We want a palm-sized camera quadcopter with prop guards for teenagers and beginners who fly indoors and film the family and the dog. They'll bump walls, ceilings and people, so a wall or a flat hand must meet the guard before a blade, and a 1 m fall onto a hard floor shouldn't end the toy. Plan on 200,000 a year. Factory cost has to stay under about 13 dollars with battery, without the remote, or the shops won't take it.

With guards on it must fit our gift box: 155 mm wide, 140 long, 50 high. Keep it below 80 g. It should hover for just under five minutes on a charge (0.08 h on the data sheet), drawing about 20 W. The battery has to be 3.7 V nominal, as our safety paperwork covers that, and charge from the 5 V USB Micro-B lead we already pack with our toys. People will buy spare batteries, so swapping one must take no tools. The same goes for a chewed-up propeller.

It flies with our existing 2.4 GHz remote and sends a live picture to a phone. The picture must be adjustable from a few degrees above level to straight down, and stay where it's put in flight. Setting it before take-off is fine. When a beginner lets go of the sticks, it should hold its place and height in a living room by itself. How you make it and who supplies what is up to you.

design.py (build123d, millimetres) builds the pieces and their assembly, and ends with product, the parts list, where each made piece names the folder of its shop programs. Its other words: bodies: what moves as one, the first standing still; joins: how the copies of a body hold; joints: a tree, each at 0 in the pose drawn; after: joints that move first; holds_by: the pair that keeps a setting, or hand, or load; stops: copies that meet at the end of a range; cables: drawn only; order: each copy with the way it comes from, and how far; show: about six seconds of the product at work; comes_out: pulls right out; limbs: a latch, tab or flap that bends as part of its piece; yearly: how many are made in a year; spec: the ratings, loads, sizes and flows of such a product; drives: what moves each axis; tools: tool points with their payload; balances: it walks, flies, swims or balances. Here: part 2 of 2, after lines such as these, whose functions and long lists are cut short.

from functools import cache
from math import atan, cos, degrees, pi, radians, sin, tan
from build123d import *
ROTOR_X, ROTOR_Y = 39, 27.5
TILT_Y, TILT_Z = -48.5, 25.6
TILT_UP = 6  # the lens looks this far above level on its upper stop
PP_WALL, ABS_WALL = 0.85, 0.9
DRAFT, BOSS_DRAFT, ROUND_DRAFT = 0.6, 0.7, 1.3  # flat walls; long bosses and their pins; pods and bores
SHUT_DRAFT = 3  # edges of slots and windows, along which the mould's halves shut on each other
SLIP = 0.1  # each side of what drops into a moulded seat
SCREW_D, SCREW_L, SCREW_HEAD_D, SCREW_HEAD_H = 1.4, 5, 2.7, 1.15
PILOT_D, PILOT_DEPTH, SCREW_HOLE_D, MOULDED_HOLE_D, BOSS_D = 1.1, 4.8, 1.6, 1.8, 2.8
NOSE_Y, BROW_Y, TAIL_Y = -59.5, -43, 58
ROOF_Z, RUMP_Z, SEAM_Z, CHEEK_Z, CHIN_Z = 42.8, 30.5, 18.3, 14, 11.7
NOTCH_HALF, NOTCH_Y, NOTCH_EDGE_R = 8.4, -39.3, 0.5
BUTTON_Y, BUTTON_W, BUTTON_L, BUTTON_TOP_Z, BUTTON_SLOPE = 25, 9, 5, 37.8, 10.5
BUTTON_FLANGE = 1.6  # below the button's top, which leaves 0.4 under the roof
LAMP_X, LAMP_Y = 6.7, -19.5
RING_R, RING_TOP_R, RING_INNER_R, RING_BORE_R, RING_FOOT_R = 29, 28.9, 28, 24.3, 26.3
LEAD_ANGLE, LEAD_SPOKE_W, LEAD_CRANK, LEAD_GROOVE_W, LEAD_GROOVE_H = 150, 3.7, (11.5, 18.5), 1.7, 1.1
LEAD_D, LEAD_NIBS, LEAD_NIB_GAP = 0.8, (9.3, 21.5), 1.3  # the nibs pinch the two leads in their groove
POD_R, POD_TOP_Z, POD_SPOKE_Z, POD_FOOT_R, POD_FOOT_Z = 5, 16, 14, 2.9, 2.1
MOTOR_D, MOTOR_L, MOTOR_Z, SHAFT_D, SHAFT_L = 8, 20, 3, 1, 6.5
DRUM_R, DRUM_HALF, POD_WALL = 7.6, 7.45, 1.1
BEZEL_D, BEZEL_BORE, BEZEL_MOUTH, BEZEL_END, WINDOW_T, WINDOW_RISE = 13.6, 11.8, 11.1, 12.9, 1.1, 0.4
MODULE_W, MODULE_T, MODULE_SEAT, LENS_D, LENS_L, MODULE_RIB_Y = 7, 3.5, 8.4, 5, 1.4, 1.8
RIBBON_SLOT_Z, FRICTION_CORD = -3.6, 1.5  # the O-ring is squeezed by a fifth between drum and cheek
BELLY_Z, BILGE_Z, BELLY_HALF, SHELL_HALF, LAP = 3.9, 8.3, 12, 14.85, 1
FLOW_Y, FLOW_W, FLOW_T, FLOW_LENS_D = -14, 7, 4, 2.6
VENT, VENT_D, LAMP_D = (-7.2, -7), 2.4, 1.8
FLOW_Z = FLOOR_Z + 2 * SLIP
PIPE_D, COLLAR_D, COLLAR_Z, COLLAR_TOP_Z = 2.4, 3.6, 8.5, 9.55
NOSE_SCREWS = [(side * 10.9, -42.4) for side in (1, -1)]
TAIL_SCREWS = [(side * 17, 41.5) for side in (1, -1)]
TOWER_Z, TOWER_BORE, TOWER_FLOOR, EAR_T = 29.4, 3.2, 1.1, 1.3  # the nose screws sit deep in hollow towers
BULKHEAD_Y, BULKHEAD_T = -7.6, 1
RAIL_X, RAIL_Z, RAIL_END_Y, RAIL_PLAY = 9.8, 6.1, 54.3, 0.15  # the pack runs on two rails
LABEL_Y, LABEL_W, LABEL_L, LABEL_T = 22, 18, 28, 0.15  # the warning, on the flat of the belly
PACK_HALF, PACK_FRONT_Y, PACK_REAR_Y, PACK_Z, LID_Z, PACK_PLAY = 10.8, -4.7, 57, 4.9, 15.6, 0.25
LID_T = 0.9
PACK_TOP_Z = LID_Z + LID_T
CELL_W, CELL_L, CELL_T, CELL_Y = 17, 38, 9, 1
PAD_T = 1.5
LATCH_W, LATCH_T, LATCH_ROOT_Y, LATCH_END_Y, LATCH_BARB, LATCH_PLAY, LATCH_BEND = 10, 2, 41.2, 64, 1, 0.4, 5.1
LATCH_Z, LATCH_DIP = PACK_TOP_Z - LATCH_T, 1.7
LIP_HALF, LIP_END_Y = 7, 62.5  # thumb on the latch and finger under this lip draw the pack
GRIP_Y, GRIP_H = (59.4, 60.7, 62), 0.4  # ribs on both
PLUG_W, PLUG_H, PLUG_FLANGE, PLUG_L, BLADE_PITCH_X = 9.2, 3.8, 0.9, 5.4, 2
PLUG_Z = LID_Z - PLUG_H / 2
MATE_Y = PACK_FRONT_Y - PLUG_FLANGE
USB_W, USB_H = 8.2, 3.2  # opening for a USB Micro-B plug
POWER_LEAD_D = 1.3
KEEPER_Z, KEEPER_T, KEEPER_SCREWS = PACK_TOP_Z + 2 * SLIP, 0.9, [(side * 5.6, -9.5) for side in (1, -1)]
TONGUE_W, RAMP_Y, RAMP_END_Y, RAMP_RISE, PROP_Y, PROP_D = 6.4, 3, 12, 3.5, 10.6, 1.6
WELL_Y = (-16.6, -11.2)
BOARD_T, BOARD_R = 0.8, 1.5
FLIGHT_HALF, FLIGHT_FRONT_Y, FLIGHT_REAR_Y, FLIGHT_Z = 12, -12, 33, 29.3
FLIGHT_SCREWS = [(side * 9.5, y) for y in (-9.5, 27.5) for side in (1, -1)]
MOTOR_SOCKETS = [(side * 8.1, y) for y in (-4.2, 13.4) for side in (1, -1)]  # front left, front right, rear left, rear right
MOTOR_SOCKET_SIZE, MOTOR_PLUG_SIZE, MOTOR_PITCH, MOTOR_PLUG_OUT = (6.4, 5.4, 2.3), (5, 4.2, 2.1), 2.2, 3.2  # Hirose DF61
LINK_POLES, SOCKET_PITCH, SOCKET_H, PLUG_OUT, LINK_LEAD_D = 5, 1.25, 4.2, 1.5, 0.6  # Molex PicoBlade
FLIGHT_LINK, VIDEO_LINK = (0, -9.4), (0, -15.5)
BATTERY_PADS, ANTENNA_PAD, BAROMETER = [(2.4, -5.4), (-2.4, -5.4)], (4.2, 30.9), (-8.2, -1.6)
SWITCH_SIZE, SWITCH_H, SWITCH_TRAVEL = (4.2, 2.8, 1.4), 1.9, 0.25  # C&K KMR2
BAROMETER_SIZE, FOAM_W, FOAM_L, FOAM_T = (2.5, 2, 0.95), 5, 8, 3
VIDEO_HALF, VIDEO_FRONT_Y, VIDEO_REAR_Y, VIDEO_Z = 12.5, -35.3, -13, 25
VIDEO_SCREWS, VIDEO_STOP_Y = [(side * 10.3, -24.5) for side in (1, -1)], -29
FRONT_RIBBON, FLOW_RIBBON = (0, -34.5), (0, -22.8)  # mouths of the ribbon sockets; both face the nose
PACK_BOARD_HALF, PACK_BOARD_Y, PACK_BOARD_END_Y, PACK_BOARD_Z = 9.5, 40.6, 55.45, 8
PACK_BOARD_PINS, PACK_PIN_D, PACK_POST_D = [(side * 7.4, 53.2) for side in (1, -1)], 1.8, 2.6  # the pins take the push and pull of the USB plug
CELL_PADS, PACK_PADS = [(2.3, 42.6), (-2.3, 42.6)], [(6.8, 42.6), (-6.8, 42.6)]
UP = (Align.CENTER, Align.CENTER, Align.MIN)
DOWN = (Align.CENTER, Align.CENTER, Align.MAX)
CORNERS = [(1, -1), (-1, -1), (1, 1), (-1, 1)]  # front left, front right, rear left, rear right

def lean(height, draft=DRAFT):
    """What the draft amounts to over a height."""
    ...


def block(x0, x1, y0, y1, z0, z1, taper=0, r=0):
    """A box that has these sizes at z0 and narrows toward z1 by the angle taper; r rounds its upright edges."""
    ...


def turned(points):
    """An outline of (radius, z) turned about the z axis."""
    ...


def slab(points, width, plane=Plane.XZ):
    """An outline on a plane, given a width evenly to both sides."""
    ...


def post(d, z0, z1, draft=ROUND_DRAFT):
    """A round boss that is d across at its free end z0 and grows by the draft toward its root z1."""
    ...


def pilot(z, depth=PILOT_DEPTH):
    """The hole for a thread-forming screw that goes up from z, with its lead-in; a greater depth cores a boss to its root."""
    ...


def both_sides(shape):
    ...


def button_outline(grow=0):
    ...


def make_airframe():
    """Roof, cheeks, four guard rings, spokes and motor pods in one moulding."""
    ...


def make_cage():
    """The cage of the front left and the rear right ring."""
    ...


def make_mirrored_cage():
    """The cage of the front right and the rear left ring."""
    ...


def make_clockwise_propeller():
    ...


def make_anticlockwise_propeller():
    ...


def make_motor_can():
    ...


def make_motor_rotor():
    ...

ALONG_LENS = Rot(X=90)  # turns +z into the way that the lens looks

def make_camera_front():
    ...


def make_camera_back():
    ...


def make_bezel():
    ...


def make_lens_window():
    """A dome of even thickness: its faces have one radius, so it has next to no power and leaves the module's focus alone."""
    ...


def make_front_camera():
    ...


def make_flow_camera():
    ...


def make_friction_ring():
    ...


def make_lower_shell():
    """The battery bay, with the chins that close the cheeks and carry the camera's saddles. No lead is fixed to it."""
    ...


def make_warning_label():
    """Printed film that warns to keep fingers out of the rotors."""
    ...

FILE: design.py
def make_light_pipe():
    """Leads the light of a lamp on the video board down to the belly."""
    shoulder, top = COLLAR_TOP_Z, VIDEO_Z - 0.9
    with BuildPart() as pipe:
        add(post(LAMP_D, BELLY_Z, COLLAR_Z))
        add(turned([(0, COLLAR_Z), (COLLAR_D / 2, COLLAR_Z), (COLLAR_D / 2, shoulder), (PIPE_D / 2, shoulder), (PIPE_D / 2 - lean(top - shoulder), top), (0, top)]))
    return pipe.part


def keeper_ramp(top):
    """The ramp at the end of the keeper's tongue, from its underside up by top; a negative top gives the room below it."""
    rise = [(RAMP_Y, KEEPER_Z), (RAMP_END_Y, KEEPER_Z + RAMP_RISE)]
    back = [(y, z + top) for y, z in rise[::-1]] if top > 0 else [(RAMP_END_Y + 0.5, KEEPER_Z + RAMP_RISE), (RAMP_END_Y + 1, KEEPER_Z)]
    return slab(rise + back, TONGUE_W + (top < 0), Plane.YZ)


def keeper_well(wall=0):
    """The hollow leg that carries the flow camera, or with a wall the room in it."""
    half = FLOW_W / 2 + SLIP / 2 + KEEPER_T - wall
    return block(-half, half, WELL_Y[0] + wall, WELL_Y[1] - wall, FLOW_Z + FLOW_T + wall, KEEPER_Z + KEEPER_T, -DRAFT)


def keeper_bores():
    """The guides of the light pipes."""
    return [Pos(side * LAMP_X, LAMP_Y) * post(PIPE_D, KEEPER_Z + KEEPER_T, COLLAR_TOP_Z, BOSS_DRAFT) for side in (1, -1)]


@cache
def make_keeper():
    """Carries both boards, the flow camera and the battery plug, so that they are wired on the bench and go into the airframe as one.
    Its sleeves guide the light pipes, and its tongue holds the pack's nose down on the rails"""
    (x, y), deck, back, flank = KEEPER_SCREWS[0], KEEPER_Z + KEEPER_T, FLOW_Z + FLOW_T, PLUG_W / 2 + 0.8 + SLIP / 2
    arm = [(x - 1, y - 2), (x - 0.7, WELL_Y[0] + 0.6), (LAMP_X, LAMP_Y), VIDEO_SCREWS[0]]
    posts = [(KEEPER_SCREWS, FLIGHT_Z), (VIDEO_SCREWS, VIDEO_Z)]
    with BuildPart() as keeper:
        with BuildSketch(Plane.XY.offset(KEEPER_Z)):
            for start, end in zip(arm, arm[1:]):
                SlotCenterPoint((Vector(start) + Vector(end)) / 2, end, BOSS_D + 0.6)
            with Locations((LAMP_X, LAMP_Y)):
                Circle(PIPE_D / 2 + KEEPER_T + 0.3)
            mirror(about=Plane.YZ)
            with Locations((0, y)):
                SlotCenterToCenter(2 * x, BOSS_D + 0.6)
                RectangleRounded(2 * x, 5.4, 1)
            with Locations((0, (y + RAMP_Y) / 2)):
                Rectangle(TONGUE_W, RAMP_Y - y)
        extrude(amount=KEEPER_T)
        add(keeper_ramp(KEEPER_T))
        add(slab([(y + 2.1, deck), (RAMP_Y, deck - 0.1), (PROP_Y, deck + 2.6), (PROP_Y, deck + 5), (y + 2.3, deck + 2)], KEEPER_T, Plane.YZ))  # spine
        with Locations((0, PROP_Y)):  # this post props the tongue against the flight board
            add(post(PROP_D, FLIGHT_Z, KEEPER_Z + RAMP_RISE - 0.1, BOSS_DRAFT))
        add(keeper_well())
        add(both_sides(block(FLOW_W / 2 + SLIP / 2, FLOW_W / 2 + SLIP / 2 + KEEPER_T, *WELL_Y, back, back - 1)))  # lips beside the flow camera
        seat = [(flank - 1.8, KEEPER_Z), (flank - 1.8, LID_Z), (flank, LID_Z), (flank, PLUG_Z + 0.4), (flank + 0.3, PLUG_Z), (flank + KEEPER_T, PLUG_Z), (flank + KEEPER_T + lean(3), KEEPER_Z)]
        add(both_sides(Pos(Y=y) * slab(seat, 2.9)))  # the battery plug's seat
        with Locations((LAMP_X, LAMP_Y), (-LAMP_X, LAMP_Y)):
            add(post(PIPE_D + 2 * KEEPER_T + 0.1, COLLAR_TOP_Z + SLIP / 2, KEEPER_Z, BOSS_DRAFT))
        for places, z in posts:
            with Locations(*places):
                add(post(BOSS_D, z, deck, BOSS_DRAFT))
            with Locations(*[Pos(*at, z) * Rot(X=180) for at in places]):
                add(pilot(0, min(z - deck, 10.4)), mode=Mode.SUBTRACT)
        add([keeper_well(KEEPER_T), *keeper_bores()], mode=Mode.SUBTRACT)
        add(block(-3.1, 3.1, y - 1.4, y + 1.6, KEEPER_Z, deck, r=0.6), mode=Mode.SUBTRACT)  # the battery leads rise through this window
    return keeper.part


def make_power_button():
    top = Plane(origin=(0, 0, BUTTON_TOP_Z)).rotated((-BUTTON_SLOPE, 0, 0))
    flange_z, switch_z = BUTTON_TOP_Z - BUTTON_FLANGE, FLIGHT_Z + BOARD_T + SWITCH_H
    with BuildPart() as button:
        with BuildSketch(Plane.XY.offset(flange_z - 3)):
            add(button_outline(0.9))
        extrude(amount=5)
        split(bisect_by=top.offset(-BUTTON_FLANGE), keep=Keep.BOTTOM)
        with BuildSketch(Plane.XY.offset(flange_z - 3)):
            add(button_outline())
        extrude(amount=7)
        split(bisect_by=top, keep=Keep.BOTTOM)
        split(bisect_by=top.offset(-BUTTON_FLANGE - 1), keep=Keep.TOP)
        add(post(1.8, switch_z, BUTTON_TOP_Z - 1))  # presses the switch
    return button.part


# ---------------------------------------------------------------- Battery pack


def case_form(wall, z0, z1):
    """The pack's case from z0 up to z1, set in by a wall; it is widest at the lid."""
    less = wall - lean(z1 - LID_Z)
    return block(-PACK_HALF + less, PACK_HALF - less, PACK_FRONT_Y + less, PACK_REAR_Y - less, z1, z0, DRAFT, 1.6 - wall)


def case_rebates(wall=0):
    """The rebates along the case's lower edges that run on the rails; with a wall, the steps that they make inside."""
    return both_sides(block(RAIL_X - RAIL_PLAY - wall, PACK_HALF + 1, PACK_FRONT_Y - 1, PACK_REAR_Y + 1, PACK_Z - 1, RAIL_Z + wall))


def case_notches():
    """The seat of the socket in the nose, and room in the tail for the latch to dip."""
    return [block(-PLUG_W / 2 - SLIP, PLUG_W / 2 + SLIP, PACK_FRONT_Y - 1, PACK_FRONT_Y + 2, PLUG_Z - PLUG_H / 2, 20, -SHUT_DRAFT),
            block(-LATCH_W / 2 - 1, LATCH_W / 2 + 1, PACK_REAR_Y - 2, PACK_REAR_Y + 1, LATCH_Z - LATCH_DIP, 20, -DRAFT)]


def usb_opening(y0, y1):
    with BuildPart() as opening:
        with BuildSketch(Plane.XZ.offset(-y0)):
            with Locations((0, PACK_BOARD_Z + BOARD_T + 1.3)):
                RectangleRounded(USB_W, USB_H, 0.6)
        extrude(amount=y0 - y1)
    return opening.part


@cache
def make_battery_case():
    floor = PACK_Z + ABS_WALL
    with BuildPart() as case:
        add(case_form(0, PACK_Z, LID_Z))
        add(case_form(ABS_WALL, floor, LID_Z) - case_rebates(ABS_WALL), mode=Mode.SUBTRACT)
        add(block(-LIP_HALF, LIP_HALF, PACK_REAR_Y - 2, LIP_END_Y, PACK_Z, floor, r=1))
        add([slab([(y - 0.45, PACK_Z), (y - 0.25, PACK_Z - GRIP_H), (y + 0.25, PACK_Z - GRIP_H), (y + 0.45, PACK_Z)], 2 * LIP_HALF - 2, Plane.YZ) for y in GRIP_Y])
        (x, y), seat = PACK_BOARD_PINS[0], PACK_PIN_D / 2
        add(both_sides(block(x - seat, PACK_HALF - 0.5, y - seat, y + seat, floor, PACK_BOARD_Z)))  # seats and pins for the board
        add(both_sides(block(PACK_BOARD_HALF - 0.7, PACK_HALF - 0.5, PACK_BOARD_Y, PACK_BOARD_Y + 1.2, floor, PACK_BOARD_Z)))
        with Locations(*PACK_BOARD_PINS):
            r, top = PACK_PIN_D / 2 - SLIP, PACK_BOARD_Z + BOARD_T - SLIP
            add(turned([(0, PACK_BOARD_Z), (r, PACK_BOARD_Z), (r, top - 0.3), (r - 0.2, top), (0, top)]))
        add(case_notches() + case_rebates(), mode=Mode.SUBTRACT)
        add(usb_opening(PACK_REAR_Y - 2, PACK_REAR_Y + 1), mode=Mode.SUBTRACT)
    return case.part


@cache
def make_battery_lid():
    catch_y, barb_z = TAIL_Y - PP_WALL - LATCH_PLAY, PACK_TOP_Z + PACK_PLAY + LATCH_BARB
    with BuildPart() as lid:
        add(block(-PACK_HALF, PACK_HALF, PACK_FRONT_Y, PACK_REAR_Y, LID_Z, PACK_TOP_Z, r=1.6))
        add(slab([(PACK_FRONT_Y, PACK_TOP_Z - 0.5), (PACK_FRONT_Y + 1.5, PACK_TOP_Z), (PACK_FRONT_Y, PACK_TOP_Z)], 2 * PACK_HALF, Plane.YZ), mode=Mode.SUBTRACT)  # lead-in
        inner, slot = PACK_HALF - ABS_WALL - 0.05, LATCH_W / 2 + 1
        add(both_sides(block(inner - LID_T, inner, 44, 51, LID_Z - 1.2, LID_Z)))  # these ribs locate the lid in the case
        add(both_sides(block(PLUG_W / 2 + 1.5, inner - 0.4, PACK_FRONT_Y + ABS_WALL + 0.05, PACK_FRONT_Y + ABS_WALL + 0.05 + LID_T, LID_Z - 1, LID_Z)))
        with Locations(*PACK_BOARD_PINS):  # these posts hold the board on its pins
            add(post(PACK_POST_D, PACK_BOARD_Z + BOARD_T, LID_Z))
        add(block(-slot - LID_T, slot + LID_T, CELL_Y + CELL_L + 0.4, PACK_BOARD_PINS[0][1], LID_Z, LID_Z - 2.6, DRAFT))  # a frame round the slot keeps the latch's root stiff
        add(block(-slot, slot, LATCH_ROOT_Y, LATCH_END_Y, PACK_TOP_Z, LID_Z - 3, -DRAFT, 0.4), mode=Mode.SUBTRACT)
        grip = [point for y in GRIP_Y[::-1] for point in ((y + 0.45, PACK_TOP_Z), (y + 0.25, PACK_TOP_Z + GRIP_H), (y - 0.25, PACK_TOP_Z + GRIP_H), (y - 0.45, PACK_TOP_Z))]
        tongue = [(LATCH_ROOT_Y - 1, LATCH_Z), (LATCH_END_Y, LATCH_Z), (LATCH_END_Y, PACK_TOP_Z + 1), (LATCH_END_Y - 0.9, PACK_TOP_Z + 1), (LATCH_END_Y - 1, PACK_TOP_Z), *grip,
                  (catch_y, PACK_TOP_Z), (catch_y, barb_z), (catch_y - 0.5, barb_z), (catch_y - 3.4, PACK_TOP_Z), (LATCH_ROOT_Y - 1, PACK_TOP_Z)]
        add(slab(tongue, LATCH_W, Plane.YZ))
    return lid.part


def make_cell():
    with BuildPart() as cell:
        Box(CELL_W, CELL_L, CELL_T, align=(Align.CENTER, Align.MIN, Align.MIN))
        fillet(cell.edges().filter_by(Axis.Y), 1.5)
    return cell.part


def make_cell_pad():
    """Keeps the pack board and the socket off the cell's ends."""
    with BuildPart() as pad:
        add(block(-CELL_W / 2, CELL_W / 2, -2.5, 2.5, 0, PAD_T, r=0.5))
    return pad.part


def contact_blades(play=0):
    """Four blades, two for each pole; the first is taller, which keys the pair. Without play they have pointed tips, with it they are slots with funnels."""
    blades = []
    for k in range(4):
        half, high, length = 0.3 + play, (0.9 if k else 1.2) + play, 3.5 + 4 * play
        with BuildPart() as blade:
            add(block(-half, half, 0, length, -high, high))
            if play:
                add(Rot(X=-90) * block(-half - 0.35, half + 0.35, -high - 0.35, high + 0.35, 0, 0.6, 30))
            else:
                chamfer(blade.edges().group_by(Axis.Y)[-1], 0.2)
        blades.append(Pos(X=(1.5 - k) * BLADE_PITCH_X) * blade.part)
    return blades


def make_battery_plug():
    """Mates at y = 0; the bulkhead's notch takes its waist as the lower shell goes on."""
    with BuildPart() as plug:
        add(block(-PLUG_W / 2 - 0.8, PLUG_W / 2 + 0.8, -PLUG_L, 0, -PLUG_H / 2, PLUG_H / 2))
        add(both_sides(block(PLUG_W / 2, PLUG_W, BULKHEAD_Y - MATE_Y - SLIP, BULKHEAD_Y - MATE_Y + BULKHEAD_T + SLIP, -3, 3)), mode=Mode.SUBTRACT)
        add(contact_blades())
    return plug.part


def make_battery_socket():
    """Mates at y = 0; its waist drops into the notch in the case's nose."""
    with BuildPart() as socket:
        add(block(-PLUG_W / 2 - 0.8, PLUG_W / 2 + 0.8, 0, 5.6, -PLUG_H / 2, PLUG_H / 2))
        add(both_sides(block(PLUG_W / 2, PLUG_W, PLUG_FLANGE - SLIP, PLUG_FLANGE + ABS_WALL + SLIP, -3, 3)), mode=Mode.SUBTRACT)
        add(contact_blades(0.04), mode=Mode.SUBTRACT)
    return socket.part


# ---------------------------------------------------------------- Boards and what stands on them


def bare_board(half, y0, y1, holes, hole_d):
    with BuildPart() as board:
        add(block(-half, half, y0, y1, 0, BOARD_T, r=BOARD_R))
        with Locations(*holes):
            Cylinder(hole_d / 2, 3, mode=Mode.SUBTRACT)
    return board.part


def make_flight_board():
    return bare_board(FLIGHT_HALF, FLIGHT_FRONT_Y, FLIGHT_REAR_Y, FLIGHT_SCREWS + KEEPER_SCREWS, SCREW_HOLE_D)


def make_video_board():
    return bare_board(VIDEO_HALF, VIDEO_FRONT_Y, VIDEO_REAR_Y, VIDEO_SCREWS, SCREW_HOLE_D)


def make_pack_board():
    return bare_board(PACK_BOARD_HALF, PACK_BOARD_Y, PACK_BOARD_END_Y, PACK_BOARD_PINS, PACK_PIN_D)


def make_motor_socket():
    """Hangs below z = 0. The leads leave toward -y through a gap in the wall, which keys the plug."""
    (w, l, h), (plug_w, plug_l, plug_h) = MOTOR_SOCKET_SIZE, MOTOR_PLUG_SIZE
    with BuildPart() as socket:
        Box(w, l, h, align=DOWN)
        add(block(-plug_w / 2, plug_w / 2, -plug_l / 2, plug_l / 2, -h, plug_h - h - 0.1), mode=Mode.SUBTRACT)
        add(block(-1.75, 1.75, -l, 0, -h, -0.8), mode=Mode.SUBTRACT)
    return socket.part


def make_motor_plug():
    """As it sits in its header, into which it is pressed straight up."""
    (w, l, h), foot = MOTOR_PLUG_SIZE, -MOTOR_SOCKET_SIZE[2] - 0.1
    with BuildPart() as plug:
        add(block(-w / 2 - 0.01, w / 2 + 0.01, -l / 2 - 0.01, l / 2 + 0.01, foot, foot + h))
        chamfer(plug.edges().group_by(Axis.Z)[-1], 0.3)
        add(block(-1.7, 1.7, -MOTOR_PLUG_OUT, 0, foot, -0.9))
    return plug.part


def make_link_socket():
    """Molex PicoBlade 53047 header that hangs below z = 0; the slot in one wall keys the plug."""
    half = ((LINK_POLES - 1) * SOCKET_PITCH + 3) / 2
    with BuildPart() as socket:
        add(block(-half, half, -1.6, 1.6, -SOCKET_H, 0))
        add(block(-half + 0.5, half - 0.5, -1.1, 1.1, -SOCKET_H, -1.2), mode=Mode.SUBTRACT)
        add(block(-0.5, 0.5, 0, 2, -SOCKET_H, -1.2), mode=Mode.SUBTRACT)
    return socket.part


def make_link_plug():
    """Molex PicoBlade 51021 housing, as it sits in its header."""
    half = ((LINK_POLES - 1) * SOCKET_PITCH + 3) / 2
    with BuildPart() as plug:
        add(block(-half + 0.49, half - 0.49, -1.11, 1.11, -SOCKET_H, -1.2))
        chamfer(plug.edges().group_by(Axis.Z)[-1], 0.3)
        add(block(-0.45, 0.45, 0, 1.55, -SOCKET_H, -1.6))
        add(block(-half, half, -1.4, 1.55, -SOCKET_H - PLUG_OUT, -SOCKET_H))
    return plug.part


def make_switch_body():
    with BuildPart() as body:
        Box(*SWITCH_SIZE, align=UP)
        with Locations((0, 0, 0.3)):
            Cylinder(1, 0.6, align=UP, mode=Mode.SUBTRACT)
            Cylinder(0.78, 2, align=UP, mode=Mode.SUBTRACT)
    return body.part


def make_switch_plunger():
    foot = 0.3 + SWITCH_TRAVEL
    with BuildPart() as plunger:
        add(turned([(0, foot), (0.96, foot), (0.96, 0.9), (0.75, 0.9), (0.75, SWITCH_H), (0, SWITCH_H)]))
    return plunger.part


def make_barometer():
    """Bosch BMP280 in its LGA-8 can, with the pressure port in the lid."""
    with BuildPart() as sensor:
        Box(*BAROMETER_SIZE, align=UP)
        with Locations((0.7, 0, BAROMETER_SIZE[2])):
            Cylinder(0.15, 0.3, align=DOWN, mode=Mode.SUBTRACT)
    return sensor.part


def make_barometer_foam():
    """Plain open-cell foam with no adhesive film. It keeps light and the rotors' draught off the pressure sensor, which sinks into its middle."""
    with BuildPart() as foam:
        add(block(-FOAM_W / 2, FOAM_W / 2, -FOAM_L / 2, FOAM_L / 2, 0, FOAM_T, r=0.5))
    return foam.part


def make_screw():
    r, head = SCREW_D / 2, SCREW_HEAD_D / 2
    with BuildPart() as screw:
        add(turned([(0, -SCREW_L), (0.15, -SCREW_L), (r, 1.1 - SCREW_L), (r, 0), (head, 0), (head, 0.65), (head - 0.4, SCREW_HEAD_H), (0, SCREW_HEAD_H)]))
        with Locations((0, 0, SCREW_HEAD_H)):
            Box(1.4, 0.35, 0.7, align=DOWN, mode=Mode.SUBTRACT)
            Box(0.35, 1.4, 0.7, align=DOWN, mode=Mode.SUBTRACT)
    return screw.part


CAMERA = Pos(0, TILT_Y, TILT_Z) * Rot(X=-TILT_UP)
ROTORS = [Pos(x * ROTOR_X, y * ROTOR_Y) for x, y in CORNERS]
MOTOR_PLUGS = [Pos(x, y, FLIGHT_Z) * Rot(Z=180 * (y > 0)) for x, y in MOTOR_SOCKETS]
LINK_PLUGS = [Pos(*FLIGHT_LINK, FLIGHT_Z + BOARD_T) * Rot(Y=180), Pos(*VIDEO_LINK, VIDEO_Z + BOARD_T) * Rot(Y=180)]
SWITCH = Pos(0, BUTTON_Y, FLIGHT_Z + BOARD_T)
SCREW_SEATS = [Pos(x, y, z) * Rot(X=180) for places, z in ((FLIGHT_SCREWS, FLIGHT_Z), (NOSE_SCREWS, TOWER_Z - TOWER_FLOOR), (TAIL_SCREWS, SEAM_Z - EAR_T)) for x, y in places]
SCREW_SEATS += [Pos(x, y, z + BOARD_T) for places, z in ((VIDEO_SCREWS, VIDEO_Z), (KEEPER_SCREWS, FLIGHT_Z)) for x, y in places]

if __name__ == "__main__":
    cage, mirrored_cage = make_cage(), make_mirrored_cage()
    clockwise, anticlockwise = make_clockwise_propeller(), make_anticlockwise_propeller()
    can, rotor, screw, light_pipe, cell_pad = make_motor_can(), make_motor_rotor(), make_screw(), make_light_pipe(), make_cell_pad()
    motor_socket, motor_plug, link_socket, link_plug = make_motor_socket(), make_motor_plug(), make_link_socket(), make_link_plug()
    assembly = Compound(children=[
        Location() * make_airframe(),  # Airframe-1
        Location() * make_lower_shell(),  # Lower shell-1
        Pos(0, LABEL_Y, BELLY_Z - LABEL_T) * make_warning_label(),  # Warning label-1
        ROTORS[0] * cage,  # Cage A-1
        ROTORS[3] * Rot(Z=180) * cage,  # Cage A-2
        ROTORS[1] * Rot(Z=180) * mirrored_cage,  # Cage B-1
        ROTORS[2] * mirrored_cage,  # Cage B-2
        *[place * Pos(Z=MOTOR_Z) * can for place in ROTORS],  # Motor can
        *[place * Pos(Z=MOTOR_Z) * rotor for place in ROTORS],  # Motor rotor
        ROTORS[0] * Rot(Z=80) * clockwise,  # Clockwise propeller-1
        ROTORS[3] * Rot(Z=80) * clockwise,  # Clockwise propeller-2
        ROTORS[1] * Rot(Z=100) * anticlockwise,  # Anticlockwise propeller-1
        ROTORS[2] * Rot(Z=100) * anticlockwise,  # Anticlockwise propeller-2
        CAMERA * make_camera_front(),  # Camera front-1
        CAMERA * make_camera_back(),  # Camera back-1
        CAMERA * ALONG_LENS * make_bezel(),  # Bezel-1
        CAMERA * ALONG_LENS * make_lens_window(),  # Lens window-1
        CAMERA * ALONG_LENS * Pos(Z=MODULE_SEAT) * make_front_camera(),  # Front camera-1
        CAMERA * Pos(X=-(DRUM_HALF + NOTCH_HALF + lean(TILT_Z - CHIN_Z)) / 2) * Rot(Y=90) * make_friction_ring(),  # Friction ring-1
        Pos(0, FLOW_Y, FLOW_Z) * Rot(X=180) * make_flow_camera(),  # Flow camera-1
        *[Pos(side * LAMP_X, LAMP_Y) * light_pipe for side in (1, -1)],  # Light pipe
        Location() * make_keeper(),  # Keeper-1
        Pos(0, BUTTON_Y) * make_power_button(),  # Power button-1
        Pos(Z=FLIGHT_Z) * make_flight_board(),  # Flight board-1
        Pos(Z=VIDEO_Z) * make_video_board(),  # Video board-1
        SWITCH * make_switch_body(),  # Switch body-1
        SWITCH * make_switch_plunger(),  # Switch plunger-1
        Pos(*BAROMETER, FLIGHT_Z + BOARD_T) * make_barometer(),  # Barometer-1
        Pos(*BAROMETER, FLIGHT_Z + BOARD_T) * make_barometer_foam(),  # Barometer foam-1
        *[place * motor_socket for place in MOTOR_PLUGS],  # Motor socket
        *[place * motor_plug for place in MOTOR_PLUGS],  # Motor plug
        *[place * link_socket for place in LINK_PLUGS],  # Link socket
        *[place * link_plug for place in LINK_PLUGS],  # Link plug
        Pos(0, MATE_Y, PLUG_Z) * make_battery_plug(),  # Battery plug-1
        Location() * make_battery_case(),  # Battery case-1
        Location() * make_battery_lid(),  # Battery lid-1
        Pos(0, MATE_Y, PLUG_Z) * make_battery_socket(),  # Battery socket-1
        Pos(0, CELL_Y, PACK_Z + ABS_WALL) * make_cell(),  # Cell-1
        Pos(0, CELL_Y + CELL_L, PACK_BOARD_Z + 0.6) * Rot(X=-90) * cell_pad,  # Cell pad-1
        Pos(0, CELL_Y, PLUG_Z - 0.65) * Rot(X=90) * cell_pad,  # Cell pad-2
        Pos(Z=PACK_BOARD_Z) * make_pack_board(),  # Pack board-1
        *[place * screw for place in SCREW_SEATS],  # Screw
    ])


def copies(piece, *numbers):
    return [f"{piece}-{n}" for n in numbers]


def wire(d, colour, body, *stations):
    """A cable on one body through stations of (point, direction)."""
    return {"d": d, "finish": f"{colour} plastic", "through": [[body, list(point), list(way)] for point, way in stations]}


def motor_lead(corner, pole):
    """From under the can up the pod's channel, along the broad spoke's groove and through the flank to its plug."""
    (sx, sy), (plug_x, plug_y) = CORNERS[corner], MOTOR_SOCKETS[corner]
    c, s, aside = cos(radians(LEAD_ANGLE)), sin(radians(LEAD_ANGLE)), LEAD_D / 2 * pole
    low, high, climb = POD_SPOKE_Z + 0.6, SEAM_Z + 0.55, (SEAM_Z - POD_SPOKE_Z) / (LEAD_CRANK[1] - LEAD_CRANK[0])
    way = [(0.8, MOTOR_Z - 0.3, 1, 0), (3.8, MOTOR_Z - 0.3, 1, 0), (5.8, MOTOR_Z + 1.7, 0, 1), (5.8, low - 2, 0, 1), (7.8, low, 1, 0), (LEAD_CRANK[0] - 1.2, low, 1, 0),
           (LEAD_CRANK[0] + 0.9, low + 0.6, 1, climb), (LEAD_CRANK[1] - 1.1, high - 0.6, 1, climb), (LEAD_CRANK[1] + 1, high, 1, 0), (RING_R + 0.3, high, 1, 0)]
    stations = [((sx * (ROTOR_X + r * c - aside * s), sy * (ROTOR_Y - r * s - aside * c), z), (sx * out * c, -sy * out * s, up)) for r, z, out, up in way]
    x, mouth, level = plug_x + sx * pole * MOTOR_PITCH / 2, plug_y + sy * MOTOR_PLUG_OUT, FLIGHT_Z - 1.6
    if sy > 0:  # the rear leads turn aft in a loop over the pack
        stations += [((x - sx * 2.5, mouth - 2.2 + pole * 0.6, SEAM_Z + 1.7 - pole * 0.4), (-sx * 0.2, 1, 0.1)), ((x - sx * 0.6, mouth + 3.6, level - 3.8), ABOVE)]
    else:
        stations += [((x + sx * 0.6, mouth - 3.4, level - 3.8), ABOVE)]
    stations += [((x, mouth, level), (0, -sy, 0))]
    colours = ("red", "blue") if sx * sy < 0 else ("black", "white")  # outer and inner lead; red and white are plus, on pin 1 of every header
    return wire(LEAD_D, colours[pole < 0], "frame", *stations)


def link_lead(k, colour):
    """An arch from plug to plug, over both boards."""
    x, height = (k - (LINK_POLES - 1) / 2) * SOCKET_PITCH, BOARD_T + SOCKET_H + PLUG_OUT
    (_, y0), (_, y1), top = FLIGHT_LINK, VIDEO_LINK, FLIGHT_Z + height
    return wire(LINK_LEAD_D, colour, "frame", ((x, y0, top), (0, -0.4, 1)), ((x, (y0 + y1) / 2 - 0.3, top + 2.2), (0, -1, 0)), ((x, y1, top - 0.8), BELOW), ((x, y1, VIDEO_Z + height), BELOW))


def power_leads(k, colour):
    """One pole's way: cell to pack board, pack board to socket, plug straight up to the flight board."""
    side, top, flange = (1, -1)[k], PACK_BOARD_Z + BOARD_T, PLUG_W / 2 + 0.8
    lane, plug_y = side * (CELL_W / 2 + 0.68), KEEPER_SCREWS[0][1]
    return [wire(POWER_LEAD_D, colour, "pack", ((CELL_PADS[k][0], CELL_Y + CELL_L, top + 3.4), (0, 1, 0)), ((*CELL_PADS[k], top), BELOW)),
            wire(POWER_LEAD_D, colour, "pack", ((*PACK_PADS[k], top), (side * 0.3, -0.2, 1)), ((lane, CELL_Y + CELL_L - 1.5, PLUG_Z - 0.4), (0, -1, 0)), ((lane, CELL_Y - 0.2, PLUG_Z - 0.4), (0, -1, 0)),
                 ((side * flange, CELL_Y - 3.9, PLUG_Z - 0.4), (-side, 0, 0))),
            wire(POWER_LEAD_D, colour, "frame", ((side * BLADE_PITCH_X, plug_y, LID_Z), ABOVE), ((side * BLADE_PITCH_X, plug_y, KEEPER_Z + KEEPER_T), ABOVE), ((*BATTERY_PADS[k], FLIGHT_Z), ABOVE))]


def on_camera(y, z, way):
    """A station of the front ribbon, given in the camera pod's own coordinates."""
    return ["camera", list((CAMERA * Pos(0, y, z)).position), list(Vector(way).rotate(Axis.X, -TILT_UP))]


ROTOR_NAMES = ["front left rotor", "front right rotor", "rear left rotor", "rear right rotor"]
PROPELLERS = ["Clockwise propeller-1", "Anticlockwise propeller-1", "Anticlockwise propeller-2", "Clockwise propeller-2"]
SPIN = [-1, 1, 1, -1]  # seen from above; diagonal rotors turn the same way
CAGES = copies("Cage A", 1, 2) + copies("Cage B", 1, 2)
MOTOR = "820 coreless brushed motor 8 x 20, 3.7 V 3 A, 15000 rpm/V, 0.45 ohm, 1 mm shaft"  # two are sold for each sense of turning and look alike
TACT_SWITCH = "tactile switch KMR231GLFS 32 V 50 mA with 3 N snap dome"
BODY_COLOUR, BLACK = "#2b2c2e plastic", "#161617 plastic"
TILT_DOWN = 90 + TILT_UP
ABOVE, BELOW = [0, 0, 1], [0, 0, -1]
FORWARD = list(Vector(0, -1, 0).rotate(Axis.X, -TILT_UP))
BACKWARD = [-v for v in FORWARD]


def spin(turns):
    return {name: way * 360 * n for name, way, n in zip(ROTOR_NAMES, SPIN, turns)}


product = {
    "name": "Camera quadcopter with caged propellers",
    "yearly": 200000,
    "pieces": {
        "Airframe": {"folder": "airframe", "material": "PP", "finish": BODY_COLOUR},
        "Lower shell": {"folder": "lower_shell", "material": "PP", "finish": BODY_COLOUR},
        "Cage A": {"folder": "cage_a", "material": "PP", "finish": BLACK},
        "Cage B": {"folder": "cage_b", "material": "PP", "finish": BLACK},
        "Clockwise propeller": {"folder": "clockwise_propeller", "material": "PP", "finish": "#3a3b3d plastic"},
        "Anticlockwise propeller": {"folder": "anticlockwise_propeller", "material": "PP", "finish": "#3a3b3d plastic"},
        "Camera front": {"folder": "camera_front", "material": "ABS", "finish": BLACK},
        "Camera back": {"folder": "camera_back", "material": "ABS", "finish": BLACK},
        "Bezel": {"folder": "bezel", "material": "ABS", "finish": BODY_COLOUR},
        "Lens window": {"folder": "lens_window", "material": "acrylic", "finish": "#3a3848 clear"},
        "Light pipe": {"folder": "light_pipe", "material": "PC", "finish": "clear"},
        "Keeper": {"folder": "keeper", "material": "ABS", "finish": BLACK},
        "Power button": {"folder": "power_button", "material": "ABS", "finish": BODY_COLOUR},
        "Battery case": {"folder": "battery_case", "material": "ABS", "finish": BODY_COLOUR},
        "Battery lid": {"folder": "battery_lid", "material": "ABS", "finish": BODY_COLOUR},

        "Barometer foam": {"folder": "barometer_foam", "material": "foam", "finish": "black foam"},
        "Cell pad": {"folder": "cell_pad", "material": "foam", "finish": "black foam"},
        "Flight board": {"folder": "flight_board", "material": "FR4", "finish": "green"},
        "Video board": {"folder": "video_board", "material": "FR4", "finish": "black"},
        "Pack board": {"folder": "pack_board", "material": "FR4", "finish": "green"},
        "Motor can": {"bought": MOTOR, "material": "steel", "finish": "nickel", "grams": 3.3},
        "Motor rotor": {"bought": MOTOR, "material": "steel", "finish": "steel", "grams": 0.6},
        "Front camera": {"bought": "camera module 720p, 7 x 7, 2.8 V, 16-way ribbon", "material": "ABS", "finish": "black plastic", "grams": 0.4},
        "Flow camera": {"bought": "optical flow camera module, 7 x 7, 2.8 V, 8-way ribbon", "material": "ABS", "finish": "black plastic", "grams": 0.3},
        "Friction ring": {"bought": "ORING 4x1.5"},
        "Cell": {"bought": "lithium polymer pouch cell 901738, 3.7 V 450 mAh 45C, 30 milliohm", "material": "aluminium", "finish": "aluminium", "grams": 11.3},
        "Battery plug": {"bought": "keyed blade battery plug, 2 poles on 4 blades at 2.0, 15 A, 25 A peak", "material": "PA6", "finish": "black plastic", "grams": 0.45},
        "Battery socket": {"bought": "keyed blade battery socket, 2 poles on 4 blades at 2.0, 15 A, 25 A peak", "material": "PA6", "finish": "black plastic", "grams": 0.45},
        "Motor socket": {"bought": "Hirose DF61-2P-2.2V header, 2 poles, 5 A", "material": "PA6", "finish": "white plastic", "grams": 0.06},
        "Motor plug": {"bought": "Hirose DF61-2S-2.2C plug, 2 poles, 5 A", "material": "PA6", "finish": "white plastic", "grams": 0.04},
        "Link socket": {"bought": "Molex PicoBlade 53047-0510 header, 5 poles, 1 A", "material": "PA6", "finish": "white plastic", "grams": 0.12},
        "Link plug": {"bought": "Molex PicoBlade 51021-0500 plug, 5 poles, 1 A", "material": "PA6", "finish": "white plastic", "grams": 0.08},
        "Switch body": {"bought": TACT_SWITCH, "material": "PA6", "finish": "steel", "grams": 0.04},
        "Switch plunger": {"bought": TACT_SWITCH, "material": "PA6", "finish": "black plastic", "grams": 0.005},
        "Barometer": {"bought": "pressure sensor BMP280, LGA-8, 3.3 V", "material": "steel", "finish": "steel", "grams": 0.01},
        "Screw": {"bought": "TAPPING 1.4x5", "finish": "blackened steel"},
        "Warning label": {"bought": "printed label 18 x 28, polypropylene film, 'Keep fingers out of the rotors', for welding", "material": "PP", "finish": "#e8c21c plastic", "grams": 0.07},
    },
    "bodies": {
        "frame": ["Airframe-1", "Lower shell-1"],
        **{name: [f"Motor rotor-{k + 1}", PROPELLERS[k]] for k, name in enumerate(ROTOR_NAMES)},
        "camera": ["Camera front-1", "Camera back-1", "Bezel-1", "Lens window-1", "Front camera-1", "Friction ring-1"],
        "pack": ["Battery case-1", "Battery lid-1", "Battery socket-1", "Cell-1", "Cell pad-1", "Cell pad-2", "Pack board-1"],
        "key": ["Power button-1", "Switch plunger-1"],
    },
    "joins": [
        *[[f"Motor can-{k + 1}", "Airframe-1", "press"] for k in range(4)],
        *[[PROPELLERS[k], f"Motor rotor-{k + 1}", "press"] for k in range(4)],
        *[[cage_copy, "Airframe-1", "snap"] for cage_copy in CAGES],
        *[[socket, "Flight board-1", "solder"] for socket in copies("Motor socket", 1, 2, 3, 4) + ["Link socket-1", "Switch body-1", "Barometer-1"]],
        ["Link socket-2", "Video board-1", "solder"],
        *[[f"Motor plug-{n}", f"Motor socket-{n}", "press"] for n in (1, 2, 3, 4)],
        *[[f"Link plug-{n}", f"Link socket-{n}", "press"] for n in (1, 2)],
        ["Barometer foam-1", "Flight board-1", "glue"],  # a dab under each end, 2 clear of the sensor
        ["Flow camera-1", "Keeper-1", "glue"],
        ["Battery plug-1", "Keeper-1", "glue"],
        ["Warning label-1", "Lower shell-1", "weld"],  # by a hot die, against an anvil between the pack's rails
        ["Camera back-1", "Camera front-1", "glue"],
        ["Front camera-1", "Camera front-1", "glue"],
        ["Bezel-1", "Camera front-1", "glue"],
        ["Cell-1", "Battery case-1", "glue"],  # double-sided tape
        *[[pad, "Cell-1", "glue"] for pad in copies("Cell pad", 1, 2)],
        ["Battery lid-1", "Battery case-1", "weld"],  # ultrasonic; the energy director is left off
    ],
    "joints": [
        *[{"name": name, "type": "hinge", "on": "frame", "moves": name, "at": [x * ROTOR_X, y * ROTOR_Y, MOTOR_Z + MOTOR_L], "axis": ABOVE} for name, (x, y) in zip(ROTOR_NAMES, CORNERS)],
        {"name": "camera tilt", "type": "hinge", "on": "frame", "moves": "camera", "at": [0, TILT_Y, TILT_Z], "axis": [1, 0, 0], "range": [0, TILT_DOWN],
         "holds_by": ["Friction ring-1", "Airframe-1"]},
        {"name": "pack", "type": "slide", "on": "frame", "moves": "pack", "at": [0, BUTTON_Y, PACK_Z], "axis": [0, 1, 0], "range": [0, 65], "comes_out": True,
         "after": {"latch": LATCH_BEND}, "holds_by": ["Battery lid-1", "Airframe-1"]},
        {"name": "power key", "type": "slide", "on": "frame", "moves": "key", "at": [0, BUTTON_Y, BUTTON_TOP_Z], "axis": BELOW, "range": [0, SWITCH_TRAVEL],
         "holds_by": ["Switch plunger-1", "Switch body-1"]},
    ],
    "limbs": [{"name": "latch", "of": "Battery lid-1", "box": [[-LATCH_W / 2 - 0.3, LATCH_ROOT_Y + 0.5, LATCH_Z - 0.5], [LATCH_W / 2 + 0.3, LATCH_END_Y + 1, PACK_TOP_Z + 2]],
               "at": [0, LATCH_ROOT_Y + 0.5, LATCH_Z + LATCH_T / 2], "axis": [-1, 0, 0], "range": [0, LATCH_BEND]}],
    "stops": [
        {"joint": "camera tilt", "at": 0, "between": ["Camera back-1", "Lower shell-1"]},
        {"joint": "camera tilt", "at": TILT_DOWN, "between": ["Camera back-1", "Lower shell-1"]},
        {"joint": "pack", "at": 0, "between": ["Battery socket-1", "Battery plug-1"]},
        {"joint": "power key", "at": 0, "between": ["Switch plunger-1", "Switch body-1"]},
        {"joint": "power key", "at": SWITCH_TRAVEL, "between": ["Switch plunger-1", "Switch body-1"]},
    ],
    # Direct drive, 0.64 mN m an ampere. Hover: 25700 rpm, 1 mN m, 1.7 A. Cell, pack board, blades and leads have 50 milliohm, each motor's branch 40.
    # Full throttle with that drop, at half charge: 31400 rpm, 2.4 A and 26 g a caged rotor, 1.5 times the weight in all; 1.7 on a full cell, 1.4 when it is time to land.
    # The peak takes 4.9 A; the controller allows a motor 5 A and the craft 15 A.
    "drives": [{"joint": name, "by": [f"Motor can-{k + 1}", f"Motor rotor-{k + 1}"], "rated": 0.001, "peak": 0.003, "speed": 32000 * 6} for k, name in enumerate(ROTOR_NAMES)],
    "tools": [{"on": "Lens window-1", "at": list((CAMERA * Pos(Y=-BEZEL_END)).position), "payload_kg": 0}],
    "balances": True,
    # Rails
    #   VBAT 3.1 to 4.2 V, 5.5 A in the hover, 12 A at full throttle, 15 A at most: cell (20 A), pack board (20 A fuse, protection that trips above 18 A, thermistor),
    #   blade socket and plug (15 A), flight board; 20 AWG leads.
    #   3.0 V, 50 mA: regulator on the flight board, for controller, inertial sensor, barometer, current amplifier and radio; it is off while the craft is off.
    #   3.3 V, 350 mA and 2.8 V, 60 mA: regulators behind a 3.7 V booster on the video board, fed from VBAT by the five-wire link; Wi-Fi module, lamps and both cameras.
    #   5 V, 0.25 A: USB Micro-B socket in the pack's tail, for the charger on the pack board; its lamp shines through the slots beside the latch.
    # Loads and sensors
    #   Each motor, 2.8 A, 5 A peak: a CSD16327Q3 on the flight board with 10 milliohm shunt, freewheel diode and gate pull-down; its own 26 AWG pair and 5 A plug.
    #   All four headers have plus on pin 1. An INA4180 reads the shunts and gives the controller 0.5 V an ampere.
    #   A motor comes with its plug on: the plug drops through the slot in the pod's foot, and the leads are laid into the open channel and groove.
    #   Front camera and flow camera: ribbons to the video board. The link takes the flow to the controller, and the controller's state back to lamps and app.
    #   Power key: a switch on the flight board. It starts the 3.0 V regulator, which the controller then holds on until the next long press.
    # Stopping
    #   The power key, the remote's stop key, or a rotor that stays at the 5 A limit for 0.2 s turn all four transistors off.
    #   A low cell makes the lamps flash half a minute ahead; then, as on a lost signal, the craft comes down under power by its barometer and stops on the ground.
    "cables": [
        *[motor_lead(corner, pole) for corner in range(4) for pole in (1, -1)],
        *[link_lead(k, colour) for k, colour in enumerate(("red", "black", "yellow", "green", "white"))],
        *power_leads(0, "red"),
        *power_leads(1, "black"),
        {"d": 0.2, "finish": "#b8742a plastic", "through": [
            on_camera(MODULE_T - MODULE_SEAT, -2, (0, 1, 0)), on_camera(2, RIBBON_SLOT_Z, (0, 1, 0)), on_camera(DRUM_R - 0.4, RIBBON_SLOT_Z, (0, 1, 0)),
            ["frame", [0, NOTCH_Y + 2, VIDEO_Z - 5.6], [0, 1, -0.6]], ["frame", [0, FRONT_RIBBON[1] + 2.5, VIDEO_Z - 7.4], [0, 1, 0]],  # 24 mm from drum to socket; the whole tilt needs 17
            ["frame", [0, FRONT_RIBBON[1] + 4.4, VIDEO_Z - 5.5], ABOVE], ["frame", [0, FRONT_RIBBON[1] + 2.5, VIDEO_Z - 3.6], [0, -1, 0]], ["frame", [0, FRONT_RIBBON[1] - 0.6, VIDEO_Z - 3.6], [0, -1, 0]],
            ["frame", [0, FRONT_RIBBON[1] - 1.9, VIDEO_Z - 2.3], ABOVE], ["frame", [*FRONT_RIBBON, VIDEO_Z - 1], [0, 1, 0]]]},
        wire(0.2, "#b8742a", "frame", ((0, FLOW_Y - FLOW_W / 2, FLOW_Z + FLOW_T - 0.3), (0, -1, 0)), ((0, FLOW_RIBBON[1] - 2, KEEPER_Z), (0, -0.3, 1)),  # 6 of free run before its socket
             ((0, FLOW_RIBBON[1] - 3, VIDEO_Z - 3), ABOVE), ((*FLOW_RIBBON, VIDEO_Z - 1), (0, 1, 0))),
        wire(LINK_LEAD_D, "white", "frame", ((*ANTENNA_PAD, FLIGHT_Z), BELOW), ((ANTENNA_PAD[0], ANTENNA_PAD[1] + 5, FLIGHT_Z - 5), (0, 1, 0)),  # control antenna, a quarter wave of 31 mm
             ((ANTENNA_PAD[0], TAIL_Y - 8, FLIGHT_Z - 5), (0, 1, 0)), ((ANTENNA_PAD[0] - 4, TAIL_Y - 4, FLIGHT_Z - 5), (-1, 0, 0)), ((ANTENNA_PAD[0] - 7, TAIL_Y - 4, FLIGHT_Z - 5), (-1, 0, 0))),
        wire(0.8, "grey", "frame", ((-5, -21, VIDEO_Z + 3), ABOVE), ((-5, -14, VIDEO_Z + 11), (0, 1, 0)), ((-5, 8, VIDEO_Z + 11), (0, 1, 0))),  # Wi-Fi antenna
    ],
    "order": [
        {"put": ["Airframe-1"]},
        *[{"put": [f"Motor can-{n}", f"Motor rotor-{n}"], "from": ABOVE, "travel": 45} for n in (1, 2, 3, 4)],
        {"put": ["Power button-1"], "from": BELOW, "travel": 40},  # from here until the lower shell is screwed on, the airframe lies on its back
        {"group": "flight", "steps": [
            {"put": ["Flight board-1"]},
            {"put": ["Switch body-1", "Switch plunger-1"], "from": ABOVE, "travel": 10},
            {"put": copies("Motor socket", 1, 2, 3, 4), "from": BELOW, "travel": 10},
            {"put": ["Barometer-1", "Link socket-1"], "from": ABOVE, "travel": 10},
            {"put": ["Barometer foam-1"], "from": ABOVE, "travel": 10}]},
        {"group": "video", "steps": [{"put": ["Video board-1"]}, {"put": ["Link socket-2"], "from": ABOVE, "travel": 10}]},
        {"group": "core", "steps": [  # on the bench, open on all sides: the flow ribbon is latched, and the battery leads are soldered on the flight board's upper face
            {"put": ["Keeper-1"]},
            {"put": ["Flow camera-1", "Battery plug-1"], "from": BELOW, "travel": 15},
            {"put": ["@video"], "from": ABOVE, "travel": 15},
            {"put": copies("Screw", 9, 10), "from": ABOVE, "travel": 15},
            {"put": ["@flight"], "from": ABOVE, "travel": 15},
            {"put": copies("Screw", 11, 12), "from": ABOVE, "travel": 15},
            {"put": copies("Link plug", 1, 2), "from": ABOVE, "travel": 15}]},
        {"put": ["@core"], "from": BELOW, "travel": 45},
        {"put": copies("Screw", 1, 2, 3, 4), "from": BELOW, "travel": 40},
        {"put": copies("Motor plug", 1, 2, 3, 4), "from": BELOW, "travel": 30},
        {"group": "pod", "steps": [
            {"put": ["Camera front-1"]},
            {"put": ["Front camera-1"], "from": BACKWARD, "travel": 15},
            {"put": ["Camera back-1"], "from": BACKWARD, "travel": 15},
            {"put": ["Lens window-1"], "from": FORWARD, "travel": 10},
            {"put": ["Bezel-1"], "from": FORWARD, "travel": 10},
            {"put": ["Friction ring-1"], "from": [-1, 0, 0], "travel": 10}]},
        {"put": ["@pod"], "from": BELOW, "travel": 40},
        {"put": copies("Light pipe", 1, 2), "from": BELOW, "travel": 30},
        {"group": "belly", "steps": [{"put": ["Lower shell-1"]}, {"put": ["Warning label-1"], "from": BELOW, "travel": 10}]},
        {"put": ["@belly"], "from": BELOW, "travel": 35},
        {"put": copies("Screw", 5, 6, 7, 8), "from": BELOW, "travel": 40},
        {"put": PROPELLERS, "from": ABOVE, "travel": 25},
        *[{"put": [cage_copy], "from": ABOVE, "travel": 25} for cage_copy in CAGES],
        {"group": "battery", "steps": [
            {"put": ["Battery case-1"]},
            {"put": ["Cell-1"], "from": ABOVE, "travel": 15},
            {"put": copies("Cell pad", 1, 2), "from": ABOVE, "travel": 15},
            {"put": ["Battery socket-1"], "from": ABOVE, "travel": 15},
            {"put": ["Pack board-1"], "from": ABOVE, "travel": 15},
            {"put": ["Battery lid-1"], "from": ABOVE, "travel": 10}]},
        {"put": ["@battery"], "from": [0, 1, 0], "travel": 72},
    ],
    "show": [
        {"move": {"power key": SWITCH_TRAVEL}, "seconds": 0.3},
        {"move": {"power key": 0, **spin([1, 1, 1, 1])}, "light": True, "seconds": 0.9},
        {"move": spin([4, 4, 4, 4]), "seconds": 1.2, "steady": True},
        {"move": {"camera tilt": TILT_DOWN, **spin([10, 8, 8, 10])}, "seconds": 1.8, "steady": True},
        {"move": {"camera tilt": 0, **spin([14, 14, 14, 14])}, "seconds": 1.8, "steady": True},
    ],
    "spec": {"size": [139, 126, 43], "grams": 61, "volts": 3.7, "watts": 20, "run_hours": 0.08},
}
